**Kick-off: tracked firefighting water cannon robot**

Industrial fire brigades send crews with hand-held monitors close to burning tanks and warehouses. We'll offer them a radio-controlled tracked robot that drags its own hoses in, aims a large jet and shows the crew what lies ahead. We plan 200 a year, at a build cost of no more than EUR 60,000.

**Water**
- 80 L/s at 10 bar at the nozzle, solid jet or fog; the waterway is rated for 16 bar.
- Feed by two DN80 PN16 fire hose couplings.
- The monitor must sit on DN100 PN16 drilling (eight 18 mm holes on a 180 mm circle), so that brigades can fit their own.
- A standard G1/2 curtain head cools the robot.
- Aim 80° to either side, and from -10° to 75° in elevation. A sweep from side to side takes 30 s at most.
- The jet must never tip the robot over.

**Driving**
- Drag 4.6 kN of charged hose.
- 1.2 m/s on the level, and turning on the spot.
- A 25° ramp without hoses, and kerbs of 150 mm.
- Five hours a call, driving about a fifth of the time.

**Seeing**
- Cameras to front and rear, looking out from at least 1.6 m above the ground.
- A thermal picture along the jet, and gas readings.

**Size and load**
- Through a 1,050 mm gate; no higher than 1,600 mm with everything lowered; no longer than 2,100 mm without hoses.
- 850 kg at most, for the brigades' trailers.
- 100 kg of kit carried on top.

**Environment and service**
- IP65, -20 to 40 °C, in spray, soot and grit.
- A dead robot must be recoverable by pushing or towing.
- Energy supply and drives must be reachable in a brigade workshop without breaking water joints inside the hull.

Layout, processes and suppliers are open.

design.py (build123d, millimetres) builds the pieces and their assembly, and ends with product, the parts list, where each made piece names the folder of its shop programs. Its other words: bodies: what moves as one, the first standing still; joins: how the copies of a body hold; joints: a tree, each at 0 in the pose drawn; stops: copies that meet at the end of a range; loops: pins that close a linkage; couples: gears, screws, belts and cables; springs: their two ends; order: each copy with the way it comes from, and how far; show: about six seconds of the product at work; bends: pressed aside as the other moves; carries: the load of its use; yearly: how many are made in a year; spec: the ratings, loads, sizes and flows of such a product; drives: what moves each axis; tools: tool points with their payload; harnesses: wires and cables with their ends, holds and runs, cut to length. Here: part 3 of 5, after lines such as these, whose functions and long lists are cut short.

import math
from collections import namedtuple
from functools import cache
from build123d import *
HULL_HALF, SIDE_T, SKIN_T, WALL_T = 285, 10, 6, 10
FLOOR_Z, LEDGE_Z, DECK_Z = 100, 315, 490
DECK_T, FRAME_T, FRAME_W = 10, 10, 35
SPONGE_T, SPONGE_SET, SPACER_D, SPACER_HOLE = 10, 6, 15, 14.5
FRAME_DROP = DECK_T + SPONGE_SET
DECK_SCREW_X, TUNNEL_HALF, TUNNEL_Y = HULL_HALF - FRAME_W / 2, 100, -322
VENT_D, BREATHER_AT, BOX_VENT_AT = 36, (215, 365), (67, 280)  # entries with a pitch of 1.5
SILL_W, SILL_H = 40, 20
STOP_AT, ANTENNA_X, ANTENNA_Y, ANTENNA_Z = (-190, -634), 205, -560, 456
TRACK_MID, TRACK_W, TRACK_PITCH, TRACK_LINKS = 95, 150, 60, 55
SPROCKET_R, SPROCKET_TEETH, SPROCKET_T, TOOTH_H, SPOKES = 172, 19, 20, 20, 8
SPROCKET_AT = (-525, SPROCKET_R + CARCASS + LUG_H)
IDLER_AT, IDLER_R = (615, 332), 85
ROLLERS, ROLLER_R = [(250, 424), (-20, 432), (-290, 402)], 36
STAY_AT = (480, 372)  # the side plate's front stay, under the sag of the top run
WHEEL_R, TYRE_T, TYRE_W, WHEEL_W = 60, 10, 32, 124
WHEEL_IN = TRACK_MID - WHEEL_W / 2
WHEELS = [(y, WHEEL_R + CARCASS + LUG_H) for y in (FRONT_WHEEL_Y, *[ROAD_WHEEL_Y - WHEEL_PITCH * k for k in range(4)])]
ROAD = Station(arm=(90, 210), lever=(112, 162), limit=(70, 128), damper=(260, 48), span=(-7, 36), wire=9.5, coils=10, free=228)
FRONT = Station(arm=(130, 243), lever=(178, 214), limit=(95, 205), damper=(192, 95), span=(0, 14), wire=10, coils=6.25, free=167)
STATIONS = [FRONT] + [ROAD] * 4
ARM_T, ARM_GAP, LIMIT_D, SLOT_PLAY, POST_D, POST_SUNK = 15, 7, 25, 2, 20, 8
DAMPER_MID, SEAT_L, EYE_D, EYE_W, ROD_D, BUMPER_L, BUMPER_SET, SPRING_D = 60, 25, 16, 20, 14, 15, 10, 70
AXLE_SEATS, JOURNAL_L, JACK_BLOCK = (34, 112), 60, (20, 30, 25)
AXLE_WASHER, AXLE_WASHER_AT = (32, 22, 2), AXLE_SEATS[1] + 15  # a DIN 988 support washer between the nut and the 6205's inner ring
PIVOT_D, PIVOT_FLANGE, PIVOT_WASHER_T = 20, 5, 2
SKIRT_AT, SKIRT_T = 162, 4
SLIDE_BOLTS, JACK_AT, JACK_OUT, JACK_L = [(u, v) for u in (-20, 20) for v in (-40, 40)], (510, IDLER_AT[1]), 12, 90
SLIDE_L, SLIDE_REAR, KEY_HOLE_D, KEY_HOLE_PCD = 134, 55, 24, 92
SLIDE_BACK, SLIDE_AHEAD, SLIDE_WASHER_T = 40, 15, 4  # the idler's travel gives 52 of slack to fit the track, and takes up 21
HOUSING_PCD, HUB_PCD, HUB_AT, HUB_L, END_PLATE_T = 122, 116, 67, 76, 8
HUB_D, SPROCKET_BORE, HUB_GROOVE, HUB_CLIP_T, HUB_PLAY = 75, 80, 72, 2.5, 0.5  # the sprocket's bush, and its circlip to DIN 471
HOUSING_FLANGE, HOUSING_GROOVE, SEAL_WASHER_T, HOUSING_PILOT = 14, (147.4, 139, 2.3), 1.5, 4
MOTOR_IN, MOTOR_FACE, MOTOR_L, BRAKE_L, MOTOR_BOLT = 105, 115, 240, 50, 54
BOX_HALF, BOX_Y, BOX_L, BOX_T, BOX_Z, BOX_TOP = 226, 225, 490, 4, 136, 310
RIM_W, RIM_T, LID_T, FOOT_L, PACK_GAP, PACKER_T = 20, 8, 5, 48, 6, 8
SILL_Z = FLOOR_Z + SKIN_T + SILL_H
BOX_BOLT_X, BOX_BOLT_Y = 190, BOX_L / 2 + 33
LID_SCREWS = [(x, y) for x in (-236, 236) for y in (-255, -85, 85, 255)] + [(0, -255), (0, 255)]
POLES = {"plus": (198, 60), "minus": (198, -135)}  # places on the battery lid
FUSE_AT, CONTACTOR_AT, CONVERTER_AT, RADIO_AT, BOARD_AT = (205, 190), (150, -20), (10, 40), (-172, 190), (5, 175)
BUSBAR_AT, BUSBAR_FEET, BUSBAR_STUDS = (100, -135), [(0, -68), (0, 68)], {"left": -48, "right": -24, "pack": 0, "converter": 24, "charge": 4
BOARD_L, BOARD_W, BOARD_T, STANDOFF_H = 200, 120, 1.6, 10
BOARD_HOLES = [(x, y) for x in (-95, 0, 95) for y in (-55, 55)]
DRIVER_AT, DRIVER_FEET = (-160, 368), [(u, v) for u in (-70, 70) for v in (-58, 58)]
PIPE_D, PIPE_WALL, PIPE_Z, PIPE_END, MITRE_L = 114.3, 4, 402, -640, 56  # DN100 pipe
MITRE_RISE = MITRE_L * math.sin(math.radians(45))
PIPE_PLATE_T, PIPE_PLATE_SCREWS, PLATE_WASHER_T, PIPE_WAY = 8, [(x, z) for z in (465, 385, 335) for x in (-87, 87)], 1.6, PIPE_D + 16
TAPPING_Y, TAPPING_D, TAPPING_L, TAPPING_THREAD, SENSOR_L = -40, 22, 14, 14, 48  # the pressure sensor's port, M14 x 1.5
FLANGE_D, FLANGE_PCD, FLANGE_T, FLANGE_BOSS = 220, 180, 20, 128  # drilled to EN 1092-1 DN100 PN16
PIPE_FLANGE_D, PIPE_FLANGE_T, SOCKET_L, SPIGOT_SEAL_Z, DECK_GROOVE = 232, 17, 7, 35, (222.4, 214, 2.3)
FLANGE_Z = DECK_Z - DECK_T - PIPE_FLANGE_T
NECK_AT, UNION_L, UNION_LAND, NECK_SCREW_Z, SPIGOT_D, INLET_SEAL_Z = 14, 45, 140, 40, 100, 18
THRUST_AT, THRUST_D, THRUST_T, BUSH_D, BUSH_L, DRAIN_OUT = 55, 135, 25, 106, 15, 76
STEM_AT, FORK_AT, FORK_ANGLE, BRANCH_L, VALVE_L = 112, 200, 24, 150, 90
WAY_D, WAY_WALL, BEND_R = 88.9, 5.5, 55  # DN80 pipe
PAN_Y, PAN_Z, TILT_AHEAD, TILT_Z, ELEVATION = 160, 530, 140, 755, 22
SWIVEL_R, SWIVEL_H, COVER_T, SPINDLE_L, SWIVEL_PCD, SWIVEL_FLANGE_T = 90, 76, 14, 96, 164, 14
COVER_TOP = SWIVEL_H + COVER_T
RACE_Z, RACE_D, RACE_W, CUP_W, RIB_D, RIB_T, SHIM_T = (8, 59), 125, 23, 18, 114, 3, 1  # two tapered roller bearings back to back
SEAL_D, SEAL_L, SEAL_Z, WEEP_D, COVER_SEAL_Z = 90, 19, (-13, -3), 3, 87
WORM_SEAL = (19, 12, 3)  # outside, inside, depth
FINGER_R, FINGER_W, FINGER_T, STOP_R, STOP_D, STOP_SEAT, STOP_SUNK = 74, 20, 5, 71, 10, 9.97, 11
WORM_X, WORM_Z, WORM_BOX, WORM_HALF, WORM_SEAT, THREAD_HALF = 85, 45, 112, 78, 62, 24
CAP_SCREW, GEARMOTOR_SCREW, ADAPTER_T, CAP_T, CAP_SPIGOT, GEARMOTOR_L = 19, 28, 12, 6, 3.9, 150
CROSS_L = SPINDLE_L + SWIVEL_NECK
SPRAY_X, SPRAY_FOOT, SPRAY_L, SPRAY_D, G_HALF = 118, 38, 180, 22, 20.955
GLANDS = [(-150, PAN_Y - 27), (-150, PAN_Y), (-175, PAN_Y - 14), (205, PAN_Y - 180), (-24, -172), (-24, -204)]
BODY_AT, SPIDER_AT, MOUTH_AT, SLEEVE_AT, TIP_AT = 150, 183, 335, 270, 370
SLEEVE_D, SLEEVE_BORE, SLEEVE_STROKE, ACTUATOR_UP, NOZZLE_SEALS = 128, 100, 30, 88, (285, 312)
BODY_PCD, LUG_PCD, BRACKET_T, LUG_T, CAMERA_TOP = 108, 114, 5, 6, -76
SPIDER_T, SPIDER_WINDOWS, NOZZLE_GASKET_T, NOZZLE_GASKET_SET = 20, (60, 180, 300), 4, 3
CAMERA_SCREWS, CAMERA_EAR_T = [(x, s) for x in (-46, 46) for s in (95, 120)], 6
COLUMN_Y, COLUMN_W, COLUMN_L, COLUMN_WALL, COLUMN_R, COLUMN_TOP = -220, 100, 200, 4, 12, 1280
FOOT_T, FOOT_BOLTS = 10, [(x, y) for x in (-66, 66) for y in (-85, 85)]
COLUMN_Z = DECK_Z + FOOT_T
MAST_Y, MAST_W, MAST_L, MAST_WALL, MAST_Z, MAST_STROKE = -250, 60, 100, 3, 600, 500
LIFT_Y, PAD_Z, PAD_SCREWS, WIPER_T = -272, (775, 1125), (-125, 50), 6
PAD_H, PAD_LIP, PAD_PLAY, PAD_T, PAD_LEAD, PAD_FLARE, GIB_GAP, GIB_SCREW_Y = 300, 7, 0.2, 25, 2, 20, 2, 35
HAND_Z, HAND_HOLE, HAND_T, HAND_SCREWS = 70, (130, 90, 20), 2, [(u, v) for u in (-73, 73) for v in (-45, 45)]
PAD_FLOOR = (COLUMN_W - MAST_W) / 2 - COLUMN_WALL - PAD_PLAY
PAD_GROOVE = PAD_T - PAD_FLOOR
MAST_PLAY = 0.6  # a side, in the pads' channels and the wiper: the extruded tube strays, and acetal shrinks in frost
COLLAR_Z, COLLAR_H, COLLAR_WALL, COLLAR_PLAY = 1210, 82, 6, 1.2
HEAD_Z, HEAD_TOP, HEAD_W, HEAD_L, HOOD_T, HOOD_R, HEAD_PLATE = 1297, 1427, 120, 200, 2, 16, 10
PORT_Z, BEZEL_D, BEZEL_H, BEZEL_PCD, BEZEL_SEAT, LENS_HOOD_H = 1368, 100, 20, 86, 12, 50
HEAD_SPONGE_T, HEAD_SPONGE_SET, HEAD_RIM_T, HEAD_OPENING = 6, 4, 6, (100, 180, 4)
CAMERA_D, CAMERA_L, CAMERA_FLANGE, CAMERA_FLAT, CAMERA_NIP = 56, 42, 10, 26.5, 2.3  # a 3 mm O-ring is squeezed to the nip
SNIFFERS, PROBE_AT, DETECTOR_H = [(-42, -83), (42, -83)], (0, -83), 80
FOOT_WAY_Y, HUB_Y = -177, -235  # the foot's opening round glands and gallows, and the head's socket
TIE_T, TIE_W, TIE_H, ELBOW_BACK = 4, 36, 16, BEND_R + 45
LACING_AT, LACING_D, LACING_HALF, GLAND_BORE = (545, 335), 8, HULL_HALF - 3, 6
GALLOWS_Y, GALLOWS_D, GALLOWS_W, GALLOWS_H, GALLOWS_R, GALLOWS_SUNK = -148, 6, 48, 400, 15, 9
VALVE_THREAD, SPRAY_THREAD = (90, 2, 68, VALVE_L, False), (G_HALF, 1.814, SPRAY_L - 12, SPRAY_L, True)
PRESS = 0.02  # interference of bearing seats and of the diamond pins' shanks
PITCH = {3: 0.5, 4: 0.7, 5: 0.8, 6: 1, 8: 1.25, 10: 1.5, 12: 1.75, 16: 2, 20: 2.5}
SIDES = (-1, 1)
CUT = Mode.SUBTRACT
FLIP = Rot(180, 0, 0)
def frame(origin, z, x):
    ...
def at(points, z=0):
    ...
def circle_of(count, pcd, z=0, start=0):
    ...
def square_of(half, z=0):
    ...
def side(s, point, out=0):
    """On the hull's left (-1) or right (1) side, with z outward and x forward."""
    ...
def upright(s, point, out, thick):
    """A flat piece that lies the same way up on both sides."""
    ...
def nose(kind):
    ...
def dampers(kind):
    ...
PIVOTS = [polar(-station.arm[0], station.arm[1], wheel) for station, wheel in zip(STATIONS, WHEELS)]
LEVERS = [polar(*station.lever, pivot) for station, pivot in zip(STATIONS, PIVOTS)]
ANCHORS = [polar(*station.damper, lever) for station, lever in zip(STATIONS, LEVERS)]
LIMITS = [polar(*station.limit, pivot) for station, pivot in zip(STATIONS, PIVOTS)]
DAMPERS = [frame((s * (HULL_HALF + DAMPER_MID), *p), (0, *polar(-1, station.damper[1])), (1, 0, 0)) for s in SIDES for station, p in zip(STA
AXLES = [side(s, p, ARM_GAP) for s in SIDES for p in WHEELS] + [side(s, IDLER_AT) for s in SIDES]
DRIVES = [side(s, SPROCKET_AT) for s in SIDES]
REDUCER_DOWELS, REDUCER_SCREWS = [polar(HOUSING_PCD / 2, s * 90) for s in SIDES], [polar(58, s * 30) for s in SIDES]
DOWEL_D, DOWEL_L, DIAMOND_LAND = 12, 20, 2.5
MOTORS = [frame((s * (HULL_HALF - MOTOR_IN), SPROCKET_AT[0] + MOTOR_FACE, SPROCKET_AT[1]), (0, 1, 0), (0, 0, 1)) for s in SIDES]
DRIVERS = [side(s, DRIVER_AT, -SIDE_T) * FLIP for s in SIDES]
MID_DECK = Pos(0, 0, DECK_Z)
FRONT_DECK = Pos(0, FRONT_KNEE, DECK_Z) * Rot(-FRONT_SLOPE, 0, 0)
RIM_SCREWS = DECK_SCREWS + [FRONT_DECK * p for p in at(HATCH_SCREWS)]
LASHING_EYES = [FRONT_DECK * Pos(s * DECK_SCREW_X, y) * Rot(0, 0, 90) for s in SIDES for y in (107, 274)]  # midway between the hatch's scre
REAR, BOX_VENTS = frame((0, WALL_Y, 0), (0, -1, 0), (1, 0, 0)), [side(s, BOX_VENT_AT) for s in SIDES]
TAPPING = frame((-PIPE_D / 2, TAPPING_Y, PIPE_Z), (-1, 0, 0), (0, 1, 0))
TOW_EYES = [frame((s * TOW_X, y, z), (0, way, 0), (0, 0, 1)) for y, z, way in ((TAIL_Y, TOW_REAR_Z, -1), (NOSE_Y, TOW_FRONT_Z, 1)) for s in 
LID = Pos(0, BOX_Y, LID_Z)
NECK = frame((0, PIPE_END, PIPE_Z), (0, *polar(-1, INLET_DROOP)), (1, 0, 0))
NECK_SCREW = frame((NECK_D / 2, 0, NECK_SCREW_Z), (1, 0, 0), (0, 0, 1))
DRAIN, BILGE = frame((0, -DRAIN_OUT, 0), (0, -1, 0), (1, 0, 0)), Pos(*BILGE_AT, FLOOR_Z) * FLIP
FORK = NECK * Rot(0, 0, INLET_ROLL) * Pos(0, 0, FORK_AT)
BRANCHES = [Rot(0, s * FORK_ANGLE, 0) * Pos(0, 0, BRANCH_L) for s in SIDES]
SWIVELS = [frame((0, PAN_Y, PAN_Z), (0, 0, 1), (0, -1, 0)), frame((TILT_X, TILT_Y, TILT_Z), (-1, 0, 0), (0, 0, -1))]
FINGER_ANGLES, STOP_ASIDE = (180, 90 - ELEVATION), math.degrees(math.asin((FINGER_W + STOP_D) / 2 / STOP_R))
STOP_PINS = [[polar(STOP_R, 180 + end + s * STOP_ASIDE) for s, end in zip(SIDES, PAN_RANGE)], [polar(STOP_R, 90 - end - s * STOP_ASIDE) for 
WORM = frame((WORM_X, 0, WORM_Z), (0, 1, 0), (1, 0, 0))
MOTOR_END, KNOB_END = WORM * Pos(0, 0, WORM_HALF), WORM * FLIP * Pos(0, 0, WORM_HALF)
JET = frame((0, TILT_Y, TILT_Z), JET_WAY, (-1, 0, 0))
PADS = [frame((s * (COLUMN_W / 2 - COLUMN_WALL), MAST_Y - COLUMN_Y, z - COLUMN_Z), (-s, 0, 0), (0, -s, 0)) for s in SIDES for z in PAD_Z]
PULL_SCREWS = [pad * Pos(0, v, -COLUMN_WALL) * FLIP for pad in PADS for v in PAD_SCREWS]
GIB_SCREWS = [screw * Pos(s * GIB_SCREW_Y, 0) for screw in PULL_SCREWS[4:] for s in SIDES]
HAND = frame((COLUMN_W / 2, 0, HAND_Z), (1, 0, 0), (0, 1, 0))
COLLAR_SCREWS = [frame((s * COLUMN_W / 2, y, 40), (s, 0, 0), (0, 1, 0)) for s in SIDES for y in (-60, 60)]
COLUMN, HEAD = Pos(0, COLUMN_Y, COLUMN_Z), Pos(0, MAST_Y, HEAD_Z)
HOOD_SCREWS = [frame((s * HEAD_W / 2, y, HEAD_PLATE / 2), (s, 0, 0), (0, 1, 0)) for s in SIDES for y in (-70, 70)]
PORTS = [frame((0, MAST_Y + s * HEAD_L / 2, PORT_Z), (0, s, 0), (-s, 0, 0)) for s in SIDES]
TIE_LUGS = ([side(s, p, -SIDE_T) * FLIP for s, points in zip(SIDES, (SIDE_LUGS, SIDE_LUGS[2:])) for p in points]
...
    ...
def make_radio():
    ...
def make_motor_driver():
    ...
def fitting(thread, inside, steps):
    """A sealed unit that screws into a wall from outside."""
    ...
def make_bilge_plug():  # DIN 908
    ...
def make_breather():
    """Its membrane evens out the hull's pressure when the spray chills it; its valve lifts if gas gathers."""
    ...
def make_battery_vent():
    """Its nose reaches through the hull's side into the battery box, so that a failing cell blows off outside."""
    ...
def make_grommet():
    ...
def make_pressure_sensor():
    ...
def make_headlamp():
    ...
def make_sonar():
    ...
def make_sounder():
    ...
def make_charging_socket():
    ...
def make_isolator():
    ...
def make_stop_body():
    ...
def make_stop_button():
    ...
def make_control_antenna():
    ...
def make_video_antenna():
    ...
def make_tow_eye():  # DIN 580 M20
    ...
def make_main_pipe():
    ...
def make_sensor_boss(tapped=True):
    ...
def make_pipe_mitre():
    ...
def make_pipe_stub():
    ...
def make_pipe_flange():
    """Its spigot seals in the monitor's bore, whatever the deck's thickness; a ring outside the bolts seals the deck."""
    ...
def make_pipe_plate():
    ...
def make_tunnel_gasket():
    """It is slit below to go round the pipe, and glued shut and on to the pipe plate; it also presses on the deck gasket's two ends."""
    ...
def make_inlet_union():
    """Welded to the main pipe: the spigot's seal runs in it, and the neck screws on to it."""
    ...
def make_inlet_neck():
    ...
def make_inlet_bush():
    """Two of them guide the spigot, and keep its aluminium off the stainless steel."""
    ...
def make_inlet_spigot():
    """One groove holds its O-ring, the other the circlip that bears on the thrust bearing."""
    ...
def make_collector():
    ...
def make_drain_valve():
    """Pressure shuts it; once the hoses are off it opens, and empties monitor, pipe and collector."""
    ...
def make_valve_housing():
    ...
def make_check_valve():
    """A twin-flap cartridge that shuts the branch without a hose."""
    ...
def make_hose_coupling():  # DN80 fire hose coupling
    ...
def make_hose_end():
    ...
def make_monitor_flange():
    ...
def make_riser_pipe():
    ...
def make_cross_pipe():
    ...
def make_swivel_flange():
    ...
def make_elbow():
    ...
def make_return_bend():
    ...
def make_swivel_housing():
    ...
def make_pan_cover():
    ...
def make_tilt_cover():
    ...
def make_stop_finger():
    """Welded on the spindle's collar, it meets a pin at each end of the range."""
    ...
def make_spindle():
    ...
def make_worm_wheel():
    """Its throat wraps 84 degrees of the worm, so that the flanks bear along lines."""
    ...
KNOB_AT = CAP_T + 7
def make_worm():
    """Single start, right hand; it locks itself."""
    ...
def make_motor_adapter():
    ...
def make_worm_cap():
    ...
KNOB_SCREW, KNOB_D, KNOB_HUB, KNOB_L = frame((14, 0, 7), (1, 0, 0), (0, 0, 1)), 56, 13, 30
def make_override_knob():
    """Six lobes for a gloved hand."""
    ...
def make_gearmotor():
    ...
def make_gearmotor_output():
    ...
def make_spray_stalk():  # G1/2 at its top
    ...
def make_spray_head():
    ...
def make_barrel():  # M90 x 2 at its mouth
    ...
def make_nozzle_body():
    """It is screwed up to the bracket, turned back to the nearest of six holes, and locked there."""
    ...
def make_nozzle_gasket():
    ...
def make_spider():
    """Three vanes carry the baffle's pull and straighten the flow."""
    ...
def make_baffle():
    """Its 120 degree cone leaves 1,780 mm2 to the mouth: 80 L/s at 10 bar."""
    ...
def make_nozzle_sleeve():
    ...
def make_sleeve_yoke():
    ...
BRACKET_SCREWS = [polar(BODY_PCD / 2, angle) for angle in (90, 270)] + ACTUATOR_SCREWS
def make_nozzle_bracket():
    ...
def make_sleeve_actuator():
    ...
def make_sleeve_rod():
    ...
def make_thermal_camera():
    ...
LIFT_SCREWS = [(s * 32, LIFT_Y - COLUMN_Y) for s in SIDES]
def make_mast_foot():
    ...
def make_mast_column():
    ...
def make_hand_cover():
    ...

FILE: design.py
def guide_pad(back):
    """A channel whose floor and flanks have a lead-in at both ends. At full lift 175 of the mast stay in the upper pair."""
    wall, end = MAST_L / 2 + MAST_PLAY, PAD_H / 2
    flank = [(wall + PAD_LEAD, -end), (wall, PAD_FLARE - end), (wall, end - PAD_FLARE), (wall + PAD_LEAD, end)]
    with BuildPart() as part:
        extrude(plate(MAST_L + 2 * PAD_LIP, PAD_H, place=Pos(0, 0, back)), PAD_T - back)
        chamfer(part.edges().filter_by(Axis.X).group_by(Axis.Z)[-1], PAD_GROOVE + PAD_LEAD)
        extrude(outline(flank + [(-x, -y) for x, y in flank], Plane.XY.offset(PAD_FLOOR)), PAD_GROOVE, mode=CUT)
        drill(6, PAD_FLOOR, at([(0, v) for v in PAD_SCREWS], PAD_FLOOR))
    return part.part


def make_guide_pad():
    return guide_pad(0)


def make_gib_pad():
    """It stands off the wall on four set screws, which take up the tube's tolerance."""
    return guide_pad(GIB_GAP)


def make_mast_wiper():
    with BuildPart() as part:
        extrude(plate(COLUMN_W, COLUMN_L, COLUMN_R), WIPER_T)
        extrude(plate(MAST_W + 2 * MAST_PLAY, MAST_L + 2 * MAST_PLAY, 4, Pos(0, MAST_Y - COLUMN_Y)), WIPER_T, mode=CUT)
    return part.part


def make_mast_collar():
    with BuildPart() as part:
        extrude(plate(COLUMN_W + 2 * COLLAR_WALL, COLUMN_L + 2 * COLLAR_WALL, COLUMN_R + COLLAR_WALL), COLLAR_H)
        extrude(plate(COLUMN_W + 2 * COLLAR_PLAY, COLUMN_L + 2 * COLLAR_PLAY, COLUMN_R), COLUMN_TOP + WIPER_T - COLLAR_Z, mode=CUT)
        extrude(plate(MAST_W + 8, MAST_L + 8, 10, Pos(0, MAST_Y - COLUMN_Y)), COLLAR_H, mode=CUT)
        boss(6, 0, COLLAR_WALL, COLLAR_SCREWS, CUT)
    return part.part


def make_inner_mast():
    with BuildPart() as part:
        with BuildSketch():
            RectangleRounded(MAST_W, MAST_L, MAST_WALL + 1)
            RectangleRounded(MAST_W - 2 * MAST_WALL, MAST_L - 2 * MAST_WALL, 1, mode=CUT)
        extrude(amount=HEAD_Z - MAST_Z)
    return part.part


HUB_FEET = [(-41, 0), (41, 0)]


def head_base_blank():
    with BuildPart() as part:
        extrude(plate(HEAD_W - 2 * HOOD_T, HEAD_L), HEAD_PLATE)
        drill(11, HEAD_PLATE, at([(0, LIFT_Y - MAST_Y)], HEAD_PLATE))
        drill(24, HEAD_PLATE, at([(12, HUB_Y - MAST_Y)], HEAD_PLATE))
    return part.part


def make_head_base():
    blank = head_base_blank()
    with BuildPart() as part:
        add(blank)
        drill(5, HEAD_PLATE, [Pos(0, HUB_Y - MAST_Y) * p for p in at(HUB_FEET, HEAD_PLATE)])
        drill(10, HEAD_PLATE, at([*SNIFFERS, PROBE_AT], HEAD_PLATE))
        tap(4, 10, [p * Pos(0, 0, -HOOD_T) for p in HOOD_SCREWS])
    return part.part


def make_head_hood():
    half, top = HEAD_W / 2, HEAD_TOP - HEAD_Z
    with BuildPart() as part:
        extrude(strip([(half, -2), (half, top, HOOD_R), (-half, top, HOOD_R), (-half, -2)], HOOD_T, Plane.XZ), HEAD_L / 2, both=True)
        drill(4.5, HOOD_T, HOOD_SCREWS)
    return part.part


def head_frame(thick, inset):
    with BuildPart() as part:
        extrude(plate(HEAD_W - 2 * (HOOD_T + inset), HEAD_L - 2 * inset), thick)
        extrude(plate(*HEAD_OPENING), thick, mode=CUT)
    return part.part


def make_head_rim():
    """Welded tight to hood and ends, it makes them a cap with one flat face."""
    return head_frame(HEAD_RIM_T, 0)


def make_head_gasket():
    """Closed-cell EPDM sponge, glued on the base; the cap is pressed down on it, and the side screws keep it there."""
    return head_frame(HEAD_SPONGE_T, 0.5)


def flatted(d, flat, z=0):
    with BuildSketch(Plane.XY.offset(z)) as sketch:
        Circle(d / 2)
        split(bisect_by=Plane.XZ.offset(flat), keep=Keep.BOTTOM)
    return sketch.sketch


def make_head_end():
    """A flat in its port keeps the camera level."""
    half, low, top = HEAD_W / 2 - HOOD_T, HEAD_Z + HEAD_PLATE + HEAD_SPONGE_SET + HEAD_RIM_T - PORT_Z, HEAD_TOP - HOOD_T - PORT_Z
    with BuildPart() as part:
        extrude(outline([(-half, low), (half, low), (half, top, HOOD_R + 0.5), (-half, top, HOOD_R + 0.5)]), HEAD_PLATE)
        extrude(flatted(CAMERA_D + 0.5, CAMERA_FLAT + 0.2), HEAD_PLATE, mode=CUT)
        drill(4, HEAD_PLATE, circle_of(4, BEZEL_PCD, HEAD_PLATE, 45))
    return part.part


def bezel(height):
    with BuildPart() as part:
        revolve(stepped(0, [(BEZEL_D, height)], [(72.4, CAMERA_FLANGE + CAMERA_NIP), (60, 15), (60, height, 68)], 1), Axis.Z)
        drill(4.5, height, circle_of(4, BEZEL_PCD, height, 45))
        drill(8, height - BEZEL_SEAT, circle_of(4, BEZEL_PCD, height, 45))
    return part.part


def make_bezel():
    return bezel(BEZEL_H)


def make_lens_hood():
    return bezel(LENS_HOOD_H)


def make_head_camera():
    front = fitting(CAMERA_D, 2, [(72, CAMERA_FLANGE), (40, 13, 24)])
    with BuildPart() as part:
        add(front)
        extrude(flatted(CAMERA_D, CAMERA_FLAT), -CAMERA_L)
    return part.part


GAS_PORTS = [frame((s * 28, -22, DETECTOR_H - 50), (0, -1, 0), (1, 0, 0)) for s in SIDES]


def make_gas_detector():
    """Its pump draws outside air through one filter and blows it out through the other."""
    return footed(70, 44, DETECTOR_H, HUB_FEET, sockets=[(16, Pos(12, 0) * FLIP), *[(9, port) for port in GAS_PORTS]])


def make_gas_filter():
    return fitting(10, HEAD_PLATE + 2, [(12, 12)])


def make_air_probe():
    return fitting(10, HEAD_PLATE + 2, [(12, 6), (9, 24)])


LIFT_L = HEAD_Z - COLUMN_Z


def make_lift_actuator():
    with BuildPart() as part:
        revolve(stepped(0, [(45, 200), (40, LIFT_L - 25)], [(0, 210), (28.1, LIFT_L - 25)], 0), Axis.Z)
        extrude(plate(80, 45, 8), 16)
        boss(6, 0, 14, at([(x, 0) for x, _ in LIFT_SCREWS]), CUT)
    return part.part


def make_lift_rod():
    with BuildPart() as part:
        revolve(stepped(210, [(28, LIFT_L)], [(0, LIFT_L - 22), (10, LIFT_L)], 0), Axis.Z)
    return part.part


# ---------------------------------------------------------------- cable holders

def make_tie_lug():
    with BuildPart() as part:
        extrude(outline([(-TIE_W / 2, 0), (TIE_W / 2, 0), (TIE_W / 2, TIE_H, 6), (-TIE_W / 2, TIE_H, 6)]), TIE_T)
        extrude(plate(TIE_W - 12, 7, 2, Pos(0, TIE_H - 7.5)), TIE_T, mode=CUT)
    return part.part


def make_elbow_lug():
    lug = make_tie_lug()
    with BuildPart() as part:
        add(lug)
        extrude(plate(TIE_W, 4, place=Pos(0, -2)), TIE_T)
        boss(2 * ELBOW_BACK, 0, TIE_T, at([(0, -ELBOW_BACK)]), CUT)
    return part.part


def make_cable_gallows():
    return hoop(GALLOWS_D, GALLOWS_W, GALLOWS_H, GALLOWS_R, GALLOWS_SUNK)


def make_lacing_bar():
    with BuildPart() as part:
        boss(LACING_D, -LACING_HALF, LACING_HALF)
    return part.part


# ---------------------------------------------------------------- standard parts

FLATS = {10: 16, 12: 18, 16: 24, 20: 30}
KEY_SIZE = {3: 2.5, 4: 3, 5: 4, 6: 5, 8: 6, 10: 8, 12: 10}


def shank(d, length):
    return [(0, -length), (d / 2 - 0.5, -length), (d / 2, 0.5 - length)]


@cache
def cap_screw(d, length):  # ISO 4762
    head = {3: 5.5, 4: 7, 5: 8.5, 6: 10, 8: 13, 10: 16, 12: 18}[d] / 2
    with BuildPart() as part:
        revolve(outline([*shank(d, length), (d / 2, 0), (head, 0), (head, 0.9 * d), (head - 0.1 * d, d), (0, d)], Plane.XZ), Axis.Z)
        extrude(hexagon(KEY_SIZE[d], d), -0.55 * d, mode=CUT)
    return part.part


@cache
def button_screw(d, length):  # ISO 7380
    head, key = {4: (3.8, 2.5), 6: (5.25, 4), 8: (7, 5)}[d]
    with BuildPart() as part:
        with BuildSketch(Plane.XZ):
            with BuildLine():
                Polyline((0.6 * key, 0.55 * d), (0, 0.55 * d), *shank(d, length), (d / 2, 0), (head, 0), (head, 0.08 * d))
                RadiusArc((head, 0.08 * d), (0.6 * key, 0.55 * d), -1.1 * head)
            make_face()
        revolve(axis=Axis.Z)
        extrude(hexagon(key, 0.55 * d), -0.33 * d, mode=CUT)
    return part.part


@cache
def sunk_screw(d, length):  # ISO 10642
    with BuildPart() as part:
        revolve(outline([*shank(d, length), (d / 2, -0.62 * d), (1.12 * d, 0), (0, 0)], Plane.XZ), Axis.Z)
        extrude(hexagon(KEY_SIZE[d] - 1), -0.4 * d, mode=CUT)
    return part.part


@cache
def set_screw(d, length):  # ISO 4026
    with BuildPart() as part:
        revolve(outline([*shank(d, length), (d / 2, 0), (0, 0)], Plane.XZ), Axis.Z)
        extrude(hexagon(d / 2), -d / 2, mode=CUT)
    return part.part


def hex_head(d, height):
    flats = FLATS[d]
    extrude(hexagon(flats), height)
    revolve(outline([(0, 0), (0.49 * flats, 0), (0.6 * flats, 0.08 * flats), (0.6 * flats, height - 0.08 * flats), (0.49 * flats, height), (0, height)], Plane.XZ), Axis.Z, mode=Mode.INTERSECT)


@cache
def hex_bolt(d, length):  # ISO 4017
    with BuildPart() as part:
        hex_head(d, {10: 6.4, 12: 7.5, 16: 10}[d])
        revolve(outline([*shank(d, length), (d / 2, 0), (0, 0)], Plane.XZ), Axis.Z)
    return part.part


@cache
def nut(d, locking=True):  # ISO 7040, or ISO 4032 without the insert
    height = {12: 10.8, 16: 14.8, 20: 18}[d]
    with BuildPart() as part:
        hex_head(d, height)
        if locking:
            revolve(stepped(height, [(0.94 * FLATS[d], height + 0.3 * d, 0.8 * FLATS[d])]), Axis.Z)
        boss(d, 0, 2 * height, mode=CUT)
    return part.part


def bearing(bore, outer, width, cup=None, corner=0):
    """Inner and outer ring."""
    split_d = bore + 0.32 * (outer - bore)
    return ring(split_d, bore, width, corner), ring(outer, split_d + 0.1, cup or width, 0.3)


@cache
def dowel(d, length):  # ISO 2338
    with BuildPart() as part:
        revolve(stepped(0, [(d, length)]), Axis.Z)
    return part.part


def make_diamond_pin():
    """Its two lands stand across the line to the round dowel: it clocks the reducer, and lets their distance stray by 0.25."""
    land = DIAMOND_LAND / 2
    tip = math.sqrt((DOWEL_D / 2) ** 2 - land ** 2)
    flanks = [(-tip, DOWEL_D), (-tip, land), (0, land + tip * math.tan(math.radians(30))), (tip, land), (tip, DOWEL_D)]
    with BuildPart() as part:
        revolve(stepped(0, [(DOWEL_D, DOWEL_L - SIDE_T), (DOWEL_D + PRESS, DOWEL_L)]), Axis.Z)
        for s in SIDES:
            extrude(outline([(s * x, s * y) for x, y in flanks]), DOWEL_L - SIDE_T, mode=CUT)
    return part.part


@cache
def o_ring(bore, cord):
    with BuildPart() as part:
        Torus((bore + cord) / 2, cord / 2)
    return part.part


def circlip(groove, back, thick, gap):
    """DIN 471: widest at its back, and half as wide at the gap."""
    return clip(groove, groove + 1.5 * back, thick, gap, back / 4)


@cache
def clip(groove, outer, thick, gap, eccentric=0):
    with BuildPart() as part:
        with BuildSketch():
            with Locations((-eccentric, 0)):
                Circle(outer / 2)
            Circle(groove / 2, mode=CUT)
            Rectangle(outer, gap, align=(Align.MIN, Align.CENTER), mode=CUT)
        extrude(amount=thick)
    return part.part


@cache
def parallel_key(key):
    with BuildPart() as part:
        extrude(key_outline(key), key[1])
    return part.part


def make_standoff():
    with BuildPart() as part:
        extrude(hexagon(5.5), STANDOFF_H)
        boss(3, -5, 0)
        drill(3, 7, at([(0, 0)], STANDOFF_H))
    return part.part


def make_gland():
    with BuildPart() as part:
        revolve(stepped(-8, [(16, 0), (15.2, 5.5), (21.2, 20), (21.2, 25, 15.2)], edge=0), Axis.Z)
        extrude(hexagon(19), 3.5)
        boss(GLAND_BORE, -8, 25, mode=CUT)
    return part.part


if __name__ == "__main__":
    def placed(piece, *levels):
        """A copy at every combination of the places, outermost first."""
        places = [Pos()]
        for level in levels:
            places = [a * b for a in places for b in (level if isinstance(level, list) else [level])]
        return [place * piece for place in places]

    def both_sides(points, out=0):
        return [side(s, p, out) for s in SIDES for p in points]

    def along(*heights):
        return [Pos(0, 0, z) for z in heights]

    wheel_inner, wheel_outer = bearing(25, 52, 15, corner=1)
    shaft_inner, shaft_outer = bearing(45, 75, 20)
    swivel_inner, swivel_outer = bearing(90, RACE_D, RACE_W, CUP_W)
    worm_inner, worm_outer = bearing(17, 40, 12)
    pins = both_sides(PIVOTS) + both_sides(ROLLERS) + both_sides([STAY_AT])
    pan = Pos(0, PAN_Y)
    elbow = make_elbow()

    assembly = Compound(children=[
        make_belly(),  # Belly-1
        make_tail(),  # Tail-1
        *placed(make_hull_side(), [upright(s, (0, 0), -SIDE_T, SIDE_T) for s in SIDES]),  # Hull side
        REAR * Pos(0, 0, -WALL_T) * make_rear_wall(),  # Rear wall-1
        *placed(make_sill(), at([(0, BOX_Y + s * BOX_BOLT_Y) for s in SIDES], SILL_Z - SILL_H)),  # Sill
        make_deck_frame(),  # Deck frame-1
        *placed(make_hull_post(), both_sides(ANCHORS)),  # Hull post
        *placed(make_limit_post(), both_sides(LIMITS)),  # Limit post
        *placed(make_jack_block(), both_sides([JACK_AT])),  # Jack block
        make_deck_gasket(),  # Deck gasket-1
        make_butt_strap(),  # Butt strap-1
        make_deck(),  # Deck-1
        *placed(make_tunnel_cheek(), [upright(s, (0, 0), TUNNEL_HALF - DECK_T - HULL_HALF, DECK_T) for s in SIDES]),  # Tunnel cheek
        REAR * Pos(0, 0, -WALL_T) * make_tunnel_arch(),  # Tunnel arch-1
        *placed(make_antenna_boss(), at([(s * ANTENNA_X, ANTENNA_Y) for s in SIDES], ANTENNA_Z - ANTENNA_BOSS_H), Rot(0, 0, 90)),  # Antenna boss
        FRONT_DECK * Pos(0, 0, -DECK_T) * make_hatch(),  # Hatch-1
        *placed(make_lashing_eye(), LASHING_EYES),  # Lashing eye
        *placed(button_screw(8, 25), RIM_SCREWS),  # Deck screw
        *placed(ring(SPACER_D, 8.4, SPONGE_SET), [p * Pos(0, 0, -FRAME_DROP) for p in RIM_SCREWS] + [REAR * p for p in at(PIPE_PLATE_SCREWS)]),  # Gasket sleeve
        *placed(make_tow_eye(), TOW_EYES),  # Tow eye
        *placed(make_tow_pad(), TOW_EYES, Pos(0, 0, -SKIN_T) * FLIP),  # Tow pad
        BILGE * make_bilge_plug(),  # Bilge plug-1
        REAR * Pos(*BREATHER_AT) * make_breather(),  # Hull breather-1

        *placed(make_track(), [upright(s, (0, 0), TRACK_MID, 0) for s in SIDES]),  # Track
        *placed(make_side_plate(), [upright(s, (0, 0), SKIRT_AT, SKIRT_T) for s in SIDES]),  # Side plate
        *placed(hex_bolt(10, 20), pins, along(SKIRT_AT + SKIRT_T)),  # Side plate bolt
        *placed(make_pivot_pin(), pins[:10]),  # Pivot pin
        *placed(make_roller_pin(), pins[10:]),  # Roller pin
        *placed(nut(PIVOT_D), pins[:10], Pos(0, 0, -SIDE_T) * FLIP),  # Pivot nut
        *placed(ring(35, 25, PIVOT_WASHER_T), pins[:10], along(JOURNAL_L)),  # Pivot washer
        *placed(circlip(23.9, 3, 1.2, 3), pins[:10], along(JOURNAL_L + PIVOT_WASHER_T + 0.02)),  # Pivot circlip
        *placed(nut(16), pins[10:], Pos(0, 0, -SIDE_T) * FLIP),  # Pin nut
        *placed(make_top_roller(), both_sides(ROLLERS, WHEEL_IN)),  # Top roller

        *placed(make_swing_arm(), [upright(s, p, ARM_GAP, ARM_T) for s in SIDES for p in PIVOTS[1:]]),  # Swing arm
        *placed(make_front_arm(), [upright(s, PIVOTS[0], ARM_GAP, ARM_T) for s in SIDES]),  # Front arm
        *placed(make_arm_boss(), both_sides(PIVOTS, PIVOT_FLANGE + 1)),  # Arm boss
        *placed(make_arm_bush(), both_sides(PIVOTS, PIVOT_FLANGE + 0.2)),  # Arm bush
        *placed(make_arm_post(), both_sides(LEVERS, ARM_GAP + ARM_T)),  # Arm post
        *placed(damper_body(ROAD), dampers(ROAD)),  # Damper body
        *placed(damper_rod(ROAD), dampers(ROAD), Pos(0, 0, ROAD.damper[0]) * FLIP),  # Damper rod
        *placed(make_spring(), dampers(ROAD), along(SEAT_L)),  # Spring
        *placed(damper_body(FRONT), dampers(FRONT)),  # Front damper body
        *placed(damper_rod(FRONT), dampers(FRONT), Pos(0, 0, FRONT.damper[0]) * FLIP),  # Front damper rod
        *placed(make_front_spring(), dampers(FRONT), along(SEAT_L)),  # Front spring
        *placed(ring(36, ROD_D - 0.3, BUMPER_L, 1), [p * Pos(0, 0, station.damper[0] - SEAT_L - 5) for p, station in zip(DAMPERS, STATIONS * 2)], FLIP),  # Bump rubber
        *placed(clip(12, 23, 1.3, 10.4), both_sides(ANCHORS) + both_sides(LEVERS), along(DAMPER_MID + EYE_W / 2 + 0.22)),  # Damper clip
        *placed(make_axle(), AXLES),  # Axle
        *placed(make_road_wheel(), both_sides(WHEELS, WHEEL_IN)),  # Road wheel
        *placed(make_tyre(), both_sides(WHEELS, WHEEL_IN), along(0, WHEEL_W - TYRE_W)),  # Tyre
        *placed(make_idler(), both_sides([IDLER_AT], WHEEL_IN)),  # Idler
        *placed(wheel_inner, AXLES, along(*AXLE_SEATS)),  # Wheel bearing inner
        *placed(wheel_outer, AXLES, along(*AXLE_SEATS)),  # Wheel bearing outer
        *placed(make_wheel_spacer(), AXLES, along(AXLE_SEATS[0] + 15)),  # Wheel spacer
        *placed(ring(*AXLE_WASHER), AXLES, along(AXLE_WASHER_AT)),  # Axle washer
        *placed(nut(20), AXLES, along(AXLE_WASHER_AT + AXLE_WASHER[2])),  # Axle nut
        *placed(make_tension_slide(), both_sides([IDLER_AT])),  # Tension slide
        *placed(ring(25, 10.5, SLIDE_WASHER_T), both_sides([IDLER_AT]), at(SLIDE_BOLTS, ARM_T)),  # Slide washer
        *placed(cap_screw(10, 30), both_sides([IDLER_AT]), at(SLIDE_BOLTS, ARM_T + SLIDE_WASHER_T)),  # Slide bolt
        *placed(hex_bolt(12, JACK_L), both_sides([IDLER_AT], JACK_OUT), Rot(0, -90, 0) * Pos(0, 0, SLIDE_REAR + JACK_L) * Rot(0, 0, 30)),  # Jack screw
        *placed(nut(12, False), both_sides([JACK_AT], JACK_OUT), Rot(0, -90, 0) * Pos(0, 0, 10) * Rot(0, 0, 30)),  # Jack nut

        *placed(make_sprocket(), [upright(s, SPROCKET_AT, HUB_AT + HUB_FLANGE, SPROCKET_T) for s in SIDES]),  # Sprocket
        *placed(make_sprocket_hub(), DRIVES, along(HUB_AT)),  # Sprocket hub
        *placed(make_sprocket_bush(), DRIVES, along(HUB_AT + HUB_FLANGE + 0.2)),  # Sprocket bush
        *placed(circlip(HUB_GROOVE, 7, HUB_CLIP_T, 6), DRIVES, along(HUB_AT + HUB_CLIP_AT + 0.02)),  # Hub circlip
        *placed(hex_bolt(12, 35), DRIVES, circle_of(6, HUB_PCD, HUB_AT + HUB_FLANGE + SPROCKET_T)),  # Sprocket bolt
        *placed(make_end_plate(), DRIVES, along(HUB_AT + HUB_L)),  # End plate
        *placed(hex_bolt(16, 35), DRIVES, along(HUB_AT + HUB_L + END_PLATE_T)),  # End bolt
        *placed(make_sprocket_shaft(), DRIVES),  # Sprocket shaft
        *placed(parallel_key(SPROCKET_KEY), DRIVES, key_place(SPROCKET_KEY)),  # Sprocket key
        *placed(parallel_key(REDUCER_KEY), DRIVES, key_place(REDUCER_KEY)),  # Reducer key
        *placed(make_shaft_nut(), DRIVES, Pos(0, 0, -8) * FLIP),  # Shaft nut
        *placed(make_bearing_housing(), DRIVES),  # Bearing housing
        *placed(shaft_inner, DRIVES, along(-8, 33)),  # Shaft bearing inner
        *placed(shaft_outer, DRIVES, along(-8, 33)),  # Shaft bearing outer
        *placed(ring(75, 55, 10, 0.5), DRIVES, along(55)),  # Shaft seal
        *placed(o_ring(140, 3), DRIVES, along(HOUSING_GROOVE[2] / 2)),  # Housing seal
        *placed(ring(20, 12.7, SEAL_WASHER_T), DRIVES, circle_of(6, HOUSING_PCD, HOUSING_FLANGE)),  # Sealing washer
        *placed(cap_screw(12, 40), DRIVES, circle_of(6, HOUSING_PCD, HOUSING_FLANGE + SEAL_WASHER_T)),  # Housing screw
        *placed(make_reducer_case(), DRIVES),  # Reducer case
        *placed(dowel(DOWEL_D, DOWEL_L), DRIVES, Pos(*REDUCER_DOWELS[0], -DOWEL_L)),  # Reducer dowel
        *placed(make_diamond_pin(), DRIVES, Pos(*REDUCER_DOWELS[1], -DOWEL_L)),  # Reducer diamond pin
        *placed(cap_screw(8, 25), DRIVES, at(REDUCER_SCREWS)),  # Reducer screw
        *placed(make_reducer_output(), DRIVES),  # Reducer output
        *placed(make_reducer_input(), MOTORS),  # Reducer input
        *placed(make_drive_stator(), MOTORS),  # Drive stator
        *placed(make_drive_rotor(), MOTORS),  # Drive rotor
        *placed(cap_screw(8, 25), MOTORS, square_of(MOTOR_BOLT, 12)),  # Motor screw
        *placed(make_drive_brake(), MOTORS, along(MOTOR_L)),  # Drive brake
        *placed(cap_screw(6, 60), MOTORS, circle_of(4, 100, MOTOR_L + BRAKE_L, 45)),  # Brake screw
        *placed(make_drive_encoder(), MOTORS, along(MOTOR_L + BRAKE_L)),  # Drive encoder
        *placed(cap_screw(4, 10), MOTORS, circle_of(2, 68, MOTOR_L + BRAKE_L + 3, 90)),  # Encoder screw

        Pos(0, BOX_Y) * make_battery_trough(),  # Battery trough-1
        *placed(make_battery_end(), Pos(0, BOX_Y), [Rot(0, 0, 180), Pos()]),  # Battery box end
        Pos(0, BOX_Y, BOX_TOP) * make_battery_rim(),  # Battery box rim-1
        *placed(cap_screw(10, 20), at([(s * BOX_BOLT_X, BOX_Y + t * BOX_BOLT_Y) for t in SIDES for s in SIDES], SILL_Z + BOX_T)),  # Box screw
        Pos(0, BOX_Y, BOX_Z + BOX_T) * make_battery_pack(),  # Battery pack-1
        Pos(0, BOX_Y, BOX_Z + BOX_T + PACK_H) * make_battery_pad(),  # Battery pad-1
        *placed(make_battery_packer(), PACKERS),  # Battery packer
        LID * Pos(0, 0, -LID_T) * make_battery_lid(),  # Battery lid-1
        *placed(cap_screw(6, 12), LID, at(LID_SCREWS)),  # Lid screw
        *placed(make_grommet(), [LID * p for p in at(POLES.values(), -LID_T / 2)] + both_sides([BOX_VENT_AT], BOX_HALF - BOX_T / 2 - HULL_HALF)),  # Box grommet
        *placed(make_battery_vent(), BOX_VENTS),  # Battery vent
        LID * Pos(*FUSE_AT) * make_fuse_holder(),  # Main fuse-1
        LID * Pos(*CONTACTOR_AT) * make_contactor(),  # Contactor-1
        LID * Pos(*CONVERTER_AT) * make_converter(),  # Converter-1
        LID * Pos(*RADIO_AT) * make_radio(),  # Radio-1
        LID * Pos(*BUSBAR_AT) * make_busbar(),  # Minus busbar-1
        *placed(cap_screw(5, 10), LID, at(UNIT_FEET, 5)),  # Unit screw
        *placed(make_standoff(), LID * Pos(*BOARD_AT), at(BOARD_HOLES)),  # Standoff
        LID * Pos(*BOARD_AT, STANDOFF_H) * make_control_board(),  # Control board-1
        *placed(cap_screw(3, 6), LID * Pos(*BOARD_AT), at(BOARD_HOLES, STANDOFF_H + BOARD_T)),  # Board screw
        *placed(make_motor_driver(), DRIVERS),  # Motor driver
        *placed(cap_screw(6, 16), DRIVERS, at(DRIVER_FEET, 8)),  # Driver screw
        *placed(make_headlamp(), nose("lamp")),  # Headlamp
        *placed(make_sonar(), nose("sonar")),  # Obstacle sensor
        *placed(make_sounder(), nose("sounder")),  # Sounder
        *placed(make_isolator(), nose("isolator")),  # Isolator
        *placed(make_charging_socket(), nose("charge")),  # Charging socket
        Pos(*STOP_AT, LEDGE_Z) * make_stop_body(),  # Stop switch-1
        Pos(*STOP_AT, LEDGE_Z) * make_stop_button(),  # Stop button-1
        Pos(-ANTENNA_X, ANTENNA_Y, ANTENNA_Z) * make_control_antenna(),  # Control antenna-1
        Pos(ANTENNA_X, ANTENNA_Y, ANTENNA_Z) * make_video_antenna(),  # Video antenna-1

        frame((0, PIPE_END, PIPE_Z), (0, 1, 0), (0, 0, 1)) * make_main_pipe(),  # Main pipe-1
        frame((0, PAN_Y - MITRE_RISE, PIPE_Z), (0, 1, 1), (0, -1, 1)) * make_pipe_mitre(),  # Pipe mitre-1
        frame((0, PAN_Y, PIPE_Z + MITRE_RISE), (0, 0, 1), (0, -1, 0)) * make_pipe_stub(),  # Pipe stub-1
        pan * Pos(0, 0, FLANGE_Z) * make_pipe_flange(),  # Pipe flange-1
        TAPPING * make_sensor_boss(),  # Sensor boss-1
        TAPPING * Pos(0, 0, TAPPING_L) * make_pressure_sensor(),  # Pressure sensor-1
        REAR * Pos(0, 0, SPONGE_SET) * make_pipe_plate(),  # Pipe plate-1
        REAR * Pos(0, 0, SPONGE_SET - SPONGE_T) * make_tunnel_gasket(),  # Tunnel gasket-1
        *placed(ring(16, 8.4, PLATE_WASHER_T), REAR, at(PIPE_PLATE_SCREWS, SPONGE_SET + PIPE_PLATE_T)),  # Pipe plate washer
        *placed(cap_screw(8, 25), REAR, at(PIPE_PLATE_SCREWS, SPONGE_SET + PIPE_PLATE_T + PLATE_WASHER_T)),  # Pipe plate screw
        NECK * make_inlet_union(),  # Inlet union-1
        NECK * make_inlet_neck(),  # Inlet neck-1
        NECK * NECK_SCREW * set_screw(6, 10),  # Neck screw-1
        *placed(make_inlet_bush(), NECK, along(UNION_L - BUSH_L, THRUST_AT + THRUST_T)),  # Inlet bush
        NECK * Pos(0, 0, THRUST_AT) * ring(THRUST_D, SPIGOT_D, THRUST_T - 7.05, 0.5),  # Thrust bearing inner-1
        NECK * Pos(0, 0, THRUST_AT + THRUST_T - 7) * ring(THRUST_D, SPIGOT_D + 2, 7, 0.5),  # Thrust bearing outer-1
        NECK * Pos(0, 0, THRUST_AT - 2.92) * clip(96.5, 109, 2.9, 8),  # Inlet circlip-1
        NECK * make_inlet_spigot(),  # Inlet spigot-1
        NECK * Pos(0, 0, INLET_SEAL_Z) * o_ring(93, 4),  # Inlet seal-1
        FORK * make_collector(),  # Collector-1
        FORK * DRAIN * make_drain_valve(),  # Drain valve-1
        *placed(make_valve_housing(), FORK, BRANCHES),  # Valve housing
        *placed(make_check_valve(), FORK, BRANCHES, along(12)),  # Check valve
        *placed(make_hose_coupling(), FORK, BRANCHES, along(VALVE_L)),  # Hose coupling
        FORK * BRANCHES[1] * Pos(0, 0, VALVE_L + 48) * make_hose_end(),  # Hose end-1

        pan * Pos(0, 0, FLANGE_Z + SPIGOT_SEAL_Z) * o_ring(85, 3),  # Spigot seal-1
        pan * Pos(0, 0, DECK_Z - DECK_T - DECK_GROOVE[2] / 2) * o_ring(215, 3),  # Deck seal-1
        pan * MID_DECK * make_monitor_flange(),  # Monitor flange-1
        *placed(ring(30, 17, 3), pan, circle_of(8, FLANGE_PCD, DECK_Z + FLANGE_T, 22.5)),  # Flange washer
        *placed(hex_bolt(16, 50), pan, circle_of(8, FLANGE_PCD, DECK_Z + FLANGE_T + 3, 22.5)),  # Flange bolt
        SWIVELS[1] * make_swivel_flange(),  # Swivel flange-1
        *placed(make_swivel_housing(), SWIVELS),  # Swivel housing
        SWIVELS[0] * make_pan_cover(),  # Pan cover-1
        SWIVELS[1] * make_tilt_cover(),  # Tilt cover-1
        *placed(cap_screw(8, 100), [SWIVELS[0] * Pos(0, 0, COVER_TOP), SWIVELS[1] * Pos(0, 0, -SWIVEL_FLANGE_T) * FLIP], circle_of(4, SWIVEL_PCD, 0, 45)),  # Swivel screw
        *placed(dowel(STOP_D, 18), [swivel * p for swivel, points in zip(SWIVELS, STOP_PINS) for p in at(points, COVER_TOP - STOP_SUNK)]),  # Stop pin
        *placed(make_stop_finger(), [swivel * Rot(0, 0, angle) for swivel, angle in zip(SWIVELS, FINGER_ANGLES)], along(SPINDLE_L - FINGER_T)),  # Stop finger
        *placed(make_spindle(), SWIVELS),  # Spindle
        *placed(o_ring(85, 3), SWIVELS, along(*SEAL_Z)),  # Spindle seal
        *placed(o_ring(121, 2), SWIVELS, along(COVER_SEAL_Z)),  # Cover seal
        *placed(ring(110, 90.1, SHIM_T), SWIVELS, along(RACE_Z[0] - SHIM_T)),  # Spindle shim
        *placed(circlip(86.5, 8.2, 3, 8), SWIVELS, along(RACE_Z[0] - SHIM_T - 3.02)),  # Spindle circlip
        *placed(swivel_inner, SWIVELS, along(*RACE_Z)),  # Swivel bearing inner
        *placed(swivel_outer, SWIVELS, along(RACE_Z[0] + RACE_W - CUP_W, RACE_Z[1])),  # Swivel bearing outer
        *placed(make_worm_wheel(), SWIVELS, along(WORM_Z)),  # Worm wheel
        *placed(parallel_key(WHEEL_KEY), SWIVELS, key_place(WHEEL_KEY)),  # Wheel key
        *placed(make_worm(), SWIVELS, WORM),  # Worm
        *placed(parallel_key(WORM_KEY), SWIVELS, WORM * key_place(WORM_KEY)),  # Worm key
        *placed(worm_inner, SWIVELS, WORM, along(WORM_SEAT, -WORM_SEAT - 12)),  # Worm bearing inner
        *placed(worm_outer, SWIVELS, WORM, along(WORM_SEAT, -WORM_SEAT - 12)),  # Worm bearing outer
        *placed(make_motor_adapter(), SWIVELS, MOTOR_END),  # Motor adapter
        *placed(make_worm_cap(), SWIVELS, KNOB_END),  # Worm cap
        *placed(ring(*WORM_SEAL, 0.3), SWIVELS, [MOTOR_END, KNOB_END]),  # Worm seal
        *placed(cap_screw(5, 14), SWIVELS, [MOTOR_END, KNOB_END], square_of(CAP_SCREW, CAP_T)),  # Cap screw
        *placed(make_gearmotor(), SWIVELS, MOTOR_END, along(ADAPTER_T)),  # Gearmotor
        *placed(make_gearmotor_output(), SWIVELS, MOTOR_END, along(ADAPTER_T)),  # Gearmotor output
        *placed(cap_screw(5, 16), SWIVELS, MOTOR_END, square_of(GEARMOTOR_SCREW, ADAPTER_T + 8)),  # Gearmotor screw
        *placed(make_override_knob(), SWIVELS, KNOB_END, along(KNOB_AT)),  # Override knob
        *placed(set_screw(5, 8), SWIVELS, KNOB_END, along(KNOB_AT), KNOB_SCREW),  # Knob screw
        pan * Pos(0, 0, PAN_Z + SPINDLE_L) * make_riser_pipe(),  # Riser pipe-1
        frame((0, PAN_Y, TILT_Z - BEND_R), (0, 1, 0), (0, 0, 1)) * elbow,  # Elbow-1
        frame((BEND_R, PAN_Y, TILT_Z), (1, 0, 0), (0, 0, 1)) * make_cross_pipe(),  # Cross pipe-1
        Pos(BEND_R + CROSS_L, PAN_Y, TILT_Z) * make_return_bend(),  # Return bend-1
        Pos(SPRAY_X, PAN_Y, TILT_Z + SPRAY_FOOT) * make_spray_stalk(),  # Spray stalk-1
        Pos(SPRAY_X, PAN_Y, TILT_Z + SPRAY_FOOT + SPRAY_THREAD[2]) * make_spray_head(),  # Spray head-1
        JET * frame((-BEND_R, 0, 0), (0, -1, 0), (1, 0, 0)) * elbow,  # Elbow-2

        JET * make_barrel(),  # Barrel-1
        JET * make_nozzle_body(),  # Nozzle body-1
        JET * Pos(0, 0, SPIDER_AT - NOZZLE_GASKET_T) * make_nozzle_gasket(),  # Nozzle gasket-1
        JET * Pos(0, 0, SPIDER_AT) * make_spider(),  # Spider-1
        JET * make_baffle(),  # Baffle-1
        JET * Pos(0, 0, SPIDER_AT) * FLIP * nut(12),  # Baffle nut-1
        *placed(o_ring(94.5, 3), JET, along(*NOZZLE_SEALS)),  # Sleeve seal
        JET * make_nozzle_sleeve(),  # Nozzle sleeve-1
        JET * Pos(0, 0, SLEEVE_AT - LUG_T) * make_sleeve_yoke(),  # Sleeve yoke-1
        *placed(cap_screw(5, 16), JET * Pos(0, 0, SLEEVE_AT - LUG_T), circle_of(4, LUG_PCD, 0, 45), FLIP),  # Yoke screw
        JET * Pos(0, ACTUATOR_UP, SLEEVE_AT) * cap_screw(5, 16),  # Yoke screw-5
        JET * make_nozzle_bracket(),  # Nozzle bracket-1
        *placed(cap_screw(5, 12), JET * Pos(0, 0, BODY_AT - BRACKET_T), at(BRACKET_SCREWS), FLIP),  # Bracket screw
        *placed(cap_screw(5, 12), JET, [frame((x, CAMERA_TOP - CAMERA_EAR_T, s), (0, -1, 0), (1, 0, 0)) for x, s in CAMERA_SCREWS]),  # Camera bolt
        JET * Pos(0, ACTUATOR_UP, BODY_AT) * make_sleeve_actuator(),  # Sleeve actuator-1
        JET * Pos(0, ACTUATOR_UP, BODY_AT) * make_sleeve_rod(),  # Sleeve rod-1
        JET * make_thermal_camera(),  # Thermal camera-1

        COLUMN * Pos(0, 0, -FOOT_T) * make_mast_foot(),  # Mast foot-1
        *placed(cap_screw(10, 20), COLUMN, at(FOOT_BOLTS)),  # Foot screw
        COLUMN * make_mast_column(),  # Mast column-1
        COLUMN * HAND * make_hand_cover(),  # Hand hole cover-1
        *placed(button_screw(4, 6), COLUMN * HAND, at(HAND_SCREWS, HAND_T)),  # Hand hole screw
        *placed(make_guide_pad(), COLUMN, PADS[:2]),  # Guide pad
        *placed(make_gib_pad(), COLUMN, PADS[2:]),  # Gib pad
        *placed(button_screw(6, 16), COLUMN, PULL_SCREWS),  # Pad screw
        *placed(set_screw(6, 6), COLUMN, GIB_SCREWS),  # Gib screw
        Pos(0, COLUMN_Y, COLUMN_TOP) * make_mast_wiper(),  # Mast wiper-1
        Pos(0, COLUMN_Y, COLLAR_Z) * make_mast_collar(),  # Mast collar-1
        *placed(set_screw(6, 6), Pos(0, COLUMN_Y, COLLAR_Z), COLLAR_SCREWS, along(COLLAR_WALL)),  # Collar screw
        Pos(0, LIFT_Y, COLUMN_Z) * make_lift_actuator(),  # Lift actuator-1
        Pos(0, LIFT_Y, COLUMN_Z) * make_lift_rod(),  # Lift rod-1
        *placed(sunk_screw(6, 20), COLUMN, at(LIFT_SCREWS, -FOOT_T), FLIP),  # Lift screw
        Pos(0, MAST_Y, MAST_Z) * make_inner_mast(),  # Inner mast-1
        HEAD * make_head_base(),  # Head base-1
        Pos(0, LIFT_Y, HEAD_Z + HEAD_PLATE) * cap_screw(10, 25),  # Rod screw-1
        Pos(0, HUB_Y, HEAD_Z + HEAD_PLATE) * make_gas_detector(),  # Gas detector-1
        *placed(cap_screw(5, 14), Pos(0, HUB_Y, HEAD_Z + HEAD_PLATE), at(HUB_FEET, 5)),  # Detector screw
        *placed(make_gas_filter(), HEAD, at(SNIFFERS), FLIP),  # Gas filter
        HEAD * Pos(*PROBE_AT) * FLIP * make_air_probe(),  # Air probe-1
        HEAD * Pos(0, 0, HEAD_PLATE) * make_head_gasket(),  # Head gasket-1
        HEAD * Pos(0, 0, HEAD_PLATE + HEAD_SPONGE_SET) * make_head_rim(),  # Head rim-1
        HEAD * make_head_hood(),  # Head hood-1
        *placed(button_screw(4, 10), HEAD, HOOD_SCREWS),  # Hood screw
        *placed(make_head_end(), PORTS, along(-HEAD_PLATE)),  # Head end
        *placed(make_head_camera(), PORTS, along(CAMERA_NIP)),  # Head camera
        *placed(o_ring(CAMERA_D, 3), PORTS, along(CAMERA_NIP / 2)),  # Camera seal
        PORTS[0] * make_bezel(),  # Bezel-1
        PORTS[1] * make_lens_hood(),  # Lens hood-1
        *placed(cap_screw(4, 20), PORTS, circle_of(4, BEZEL_PCD, BEZEL_H - 8, 45)),  # Bezel screw

        *placed(make_tie_lug(), TIE_LUGS, ON_EDGE),  # Tie lug
        ELBOW_LUG * ON_EDGE * make_elbow_lug(),  # Elbow lug-1
        BARREL_LUG * ON_EDGE * make_tie_lug(),  # Barrel lug-1
        frame((0, *LACING_AT), (1, 0, 0), (0, 1, 0)) * make_lacing_bar(),  # Lacing bar-1
        MID_DECK * Pos(0, GALLOWS_Y) * make_cable_gallows(),  # Cable gallows-1

        *placed(make_gland(), at(GLANDS, DECK_Z)),  # Gland
    ])


# ---------------------------------------------------------------- product

def c(name, *numbers):
    return [f"{name}-{k}" for k in numbers]


def nth(name, k, each):
    """The k-th set of so many copies."""
    return c(name, *range(each * (k - 1) + 1, each * k + 1))


def of(k, *names):
    return [f"{name}-{k}" for name in names]


def point(place, x=0, y=0, z=0):
    return [round(v, 3) for v in (place * Pos(x, y, z)).position]


def way(place, x=0, y=0, z=1):
    return [round(v, 6) for v in (place * Pos(x, y, z)).position - place.position]


def put(copies, direction=None, travel=60):
    return {"put": copies if isinstance(copies, list) else [copies], **({"from": list(direction), "travel": travel} if direction else {})}


def made(folder, material, finish, *threads):
    return {"folder": folder, "material": material, "finish": finish, **({"threads": list(threads)} if threads else {})}


def unit(name, finish, grams, *threads, material="aluminium", **more):
    return {"bought": name, "finish": finish, "material": material, "grams": grams, **({"threads": list(threads)} if threads else {}), **more}


def thread(male, d, pitch, z0, z1, place=Pos()):
    return {"male": male, "d": d, "pitch": pitch, "from": point(place, z=z0), "to": point(place, z=z1)}


def tapped(d, depth, places):
    return [thread(False, d, PITCH[d], 0, -depth, p) for p in places]


def hinge(name, on, moves, place, axis, **more):
    return {"name": name, "type": "hinge", "on": on, "moves": moves, "at": point(place), "axis": list(axis), **more}


UP, DOWN, AHEAD, BACK, RIGHT, LEFT = (0, 0, 1), (0, 0, -1), (0, 1, 0), (0, -1, 0), (1, 0, 0), (-1, 0, 0)
HANDS = {-1: "left", 1: "right"}
STEEL, STRONG, ALLOY, STAINLESS = "mild steel S235", "structural steel S355", "alloy steel 42CrMo4", "stainless steel 304"
ALUMINIUM, SHEET_ALUMINIUM, BRONZE, ACETAL, EPDM = "aluminium 6061-T6", "aluminium 5052-H32", "phosphor bronze", "acetal (POM)", "rubber EPDM"
GREY, BLACK, RED, BLUE, ZINC, RUBBER = "#9a9692 paint", "#1c1c1f paint", "#d8322e paint", "#3d5670 paint", "zinc steel", "black rubber"
ANODISED = "#1c1c1f anodised"
REDUCTION = 40
REDUCER = "helical-bevel reducer 40:1, hollow shaft 40, 820 N m"
DRIVE_MOTOR = "flameproof brushless motor 48 V 3000 W 3000 rpm, 9.5 N m, 19 N m peak"
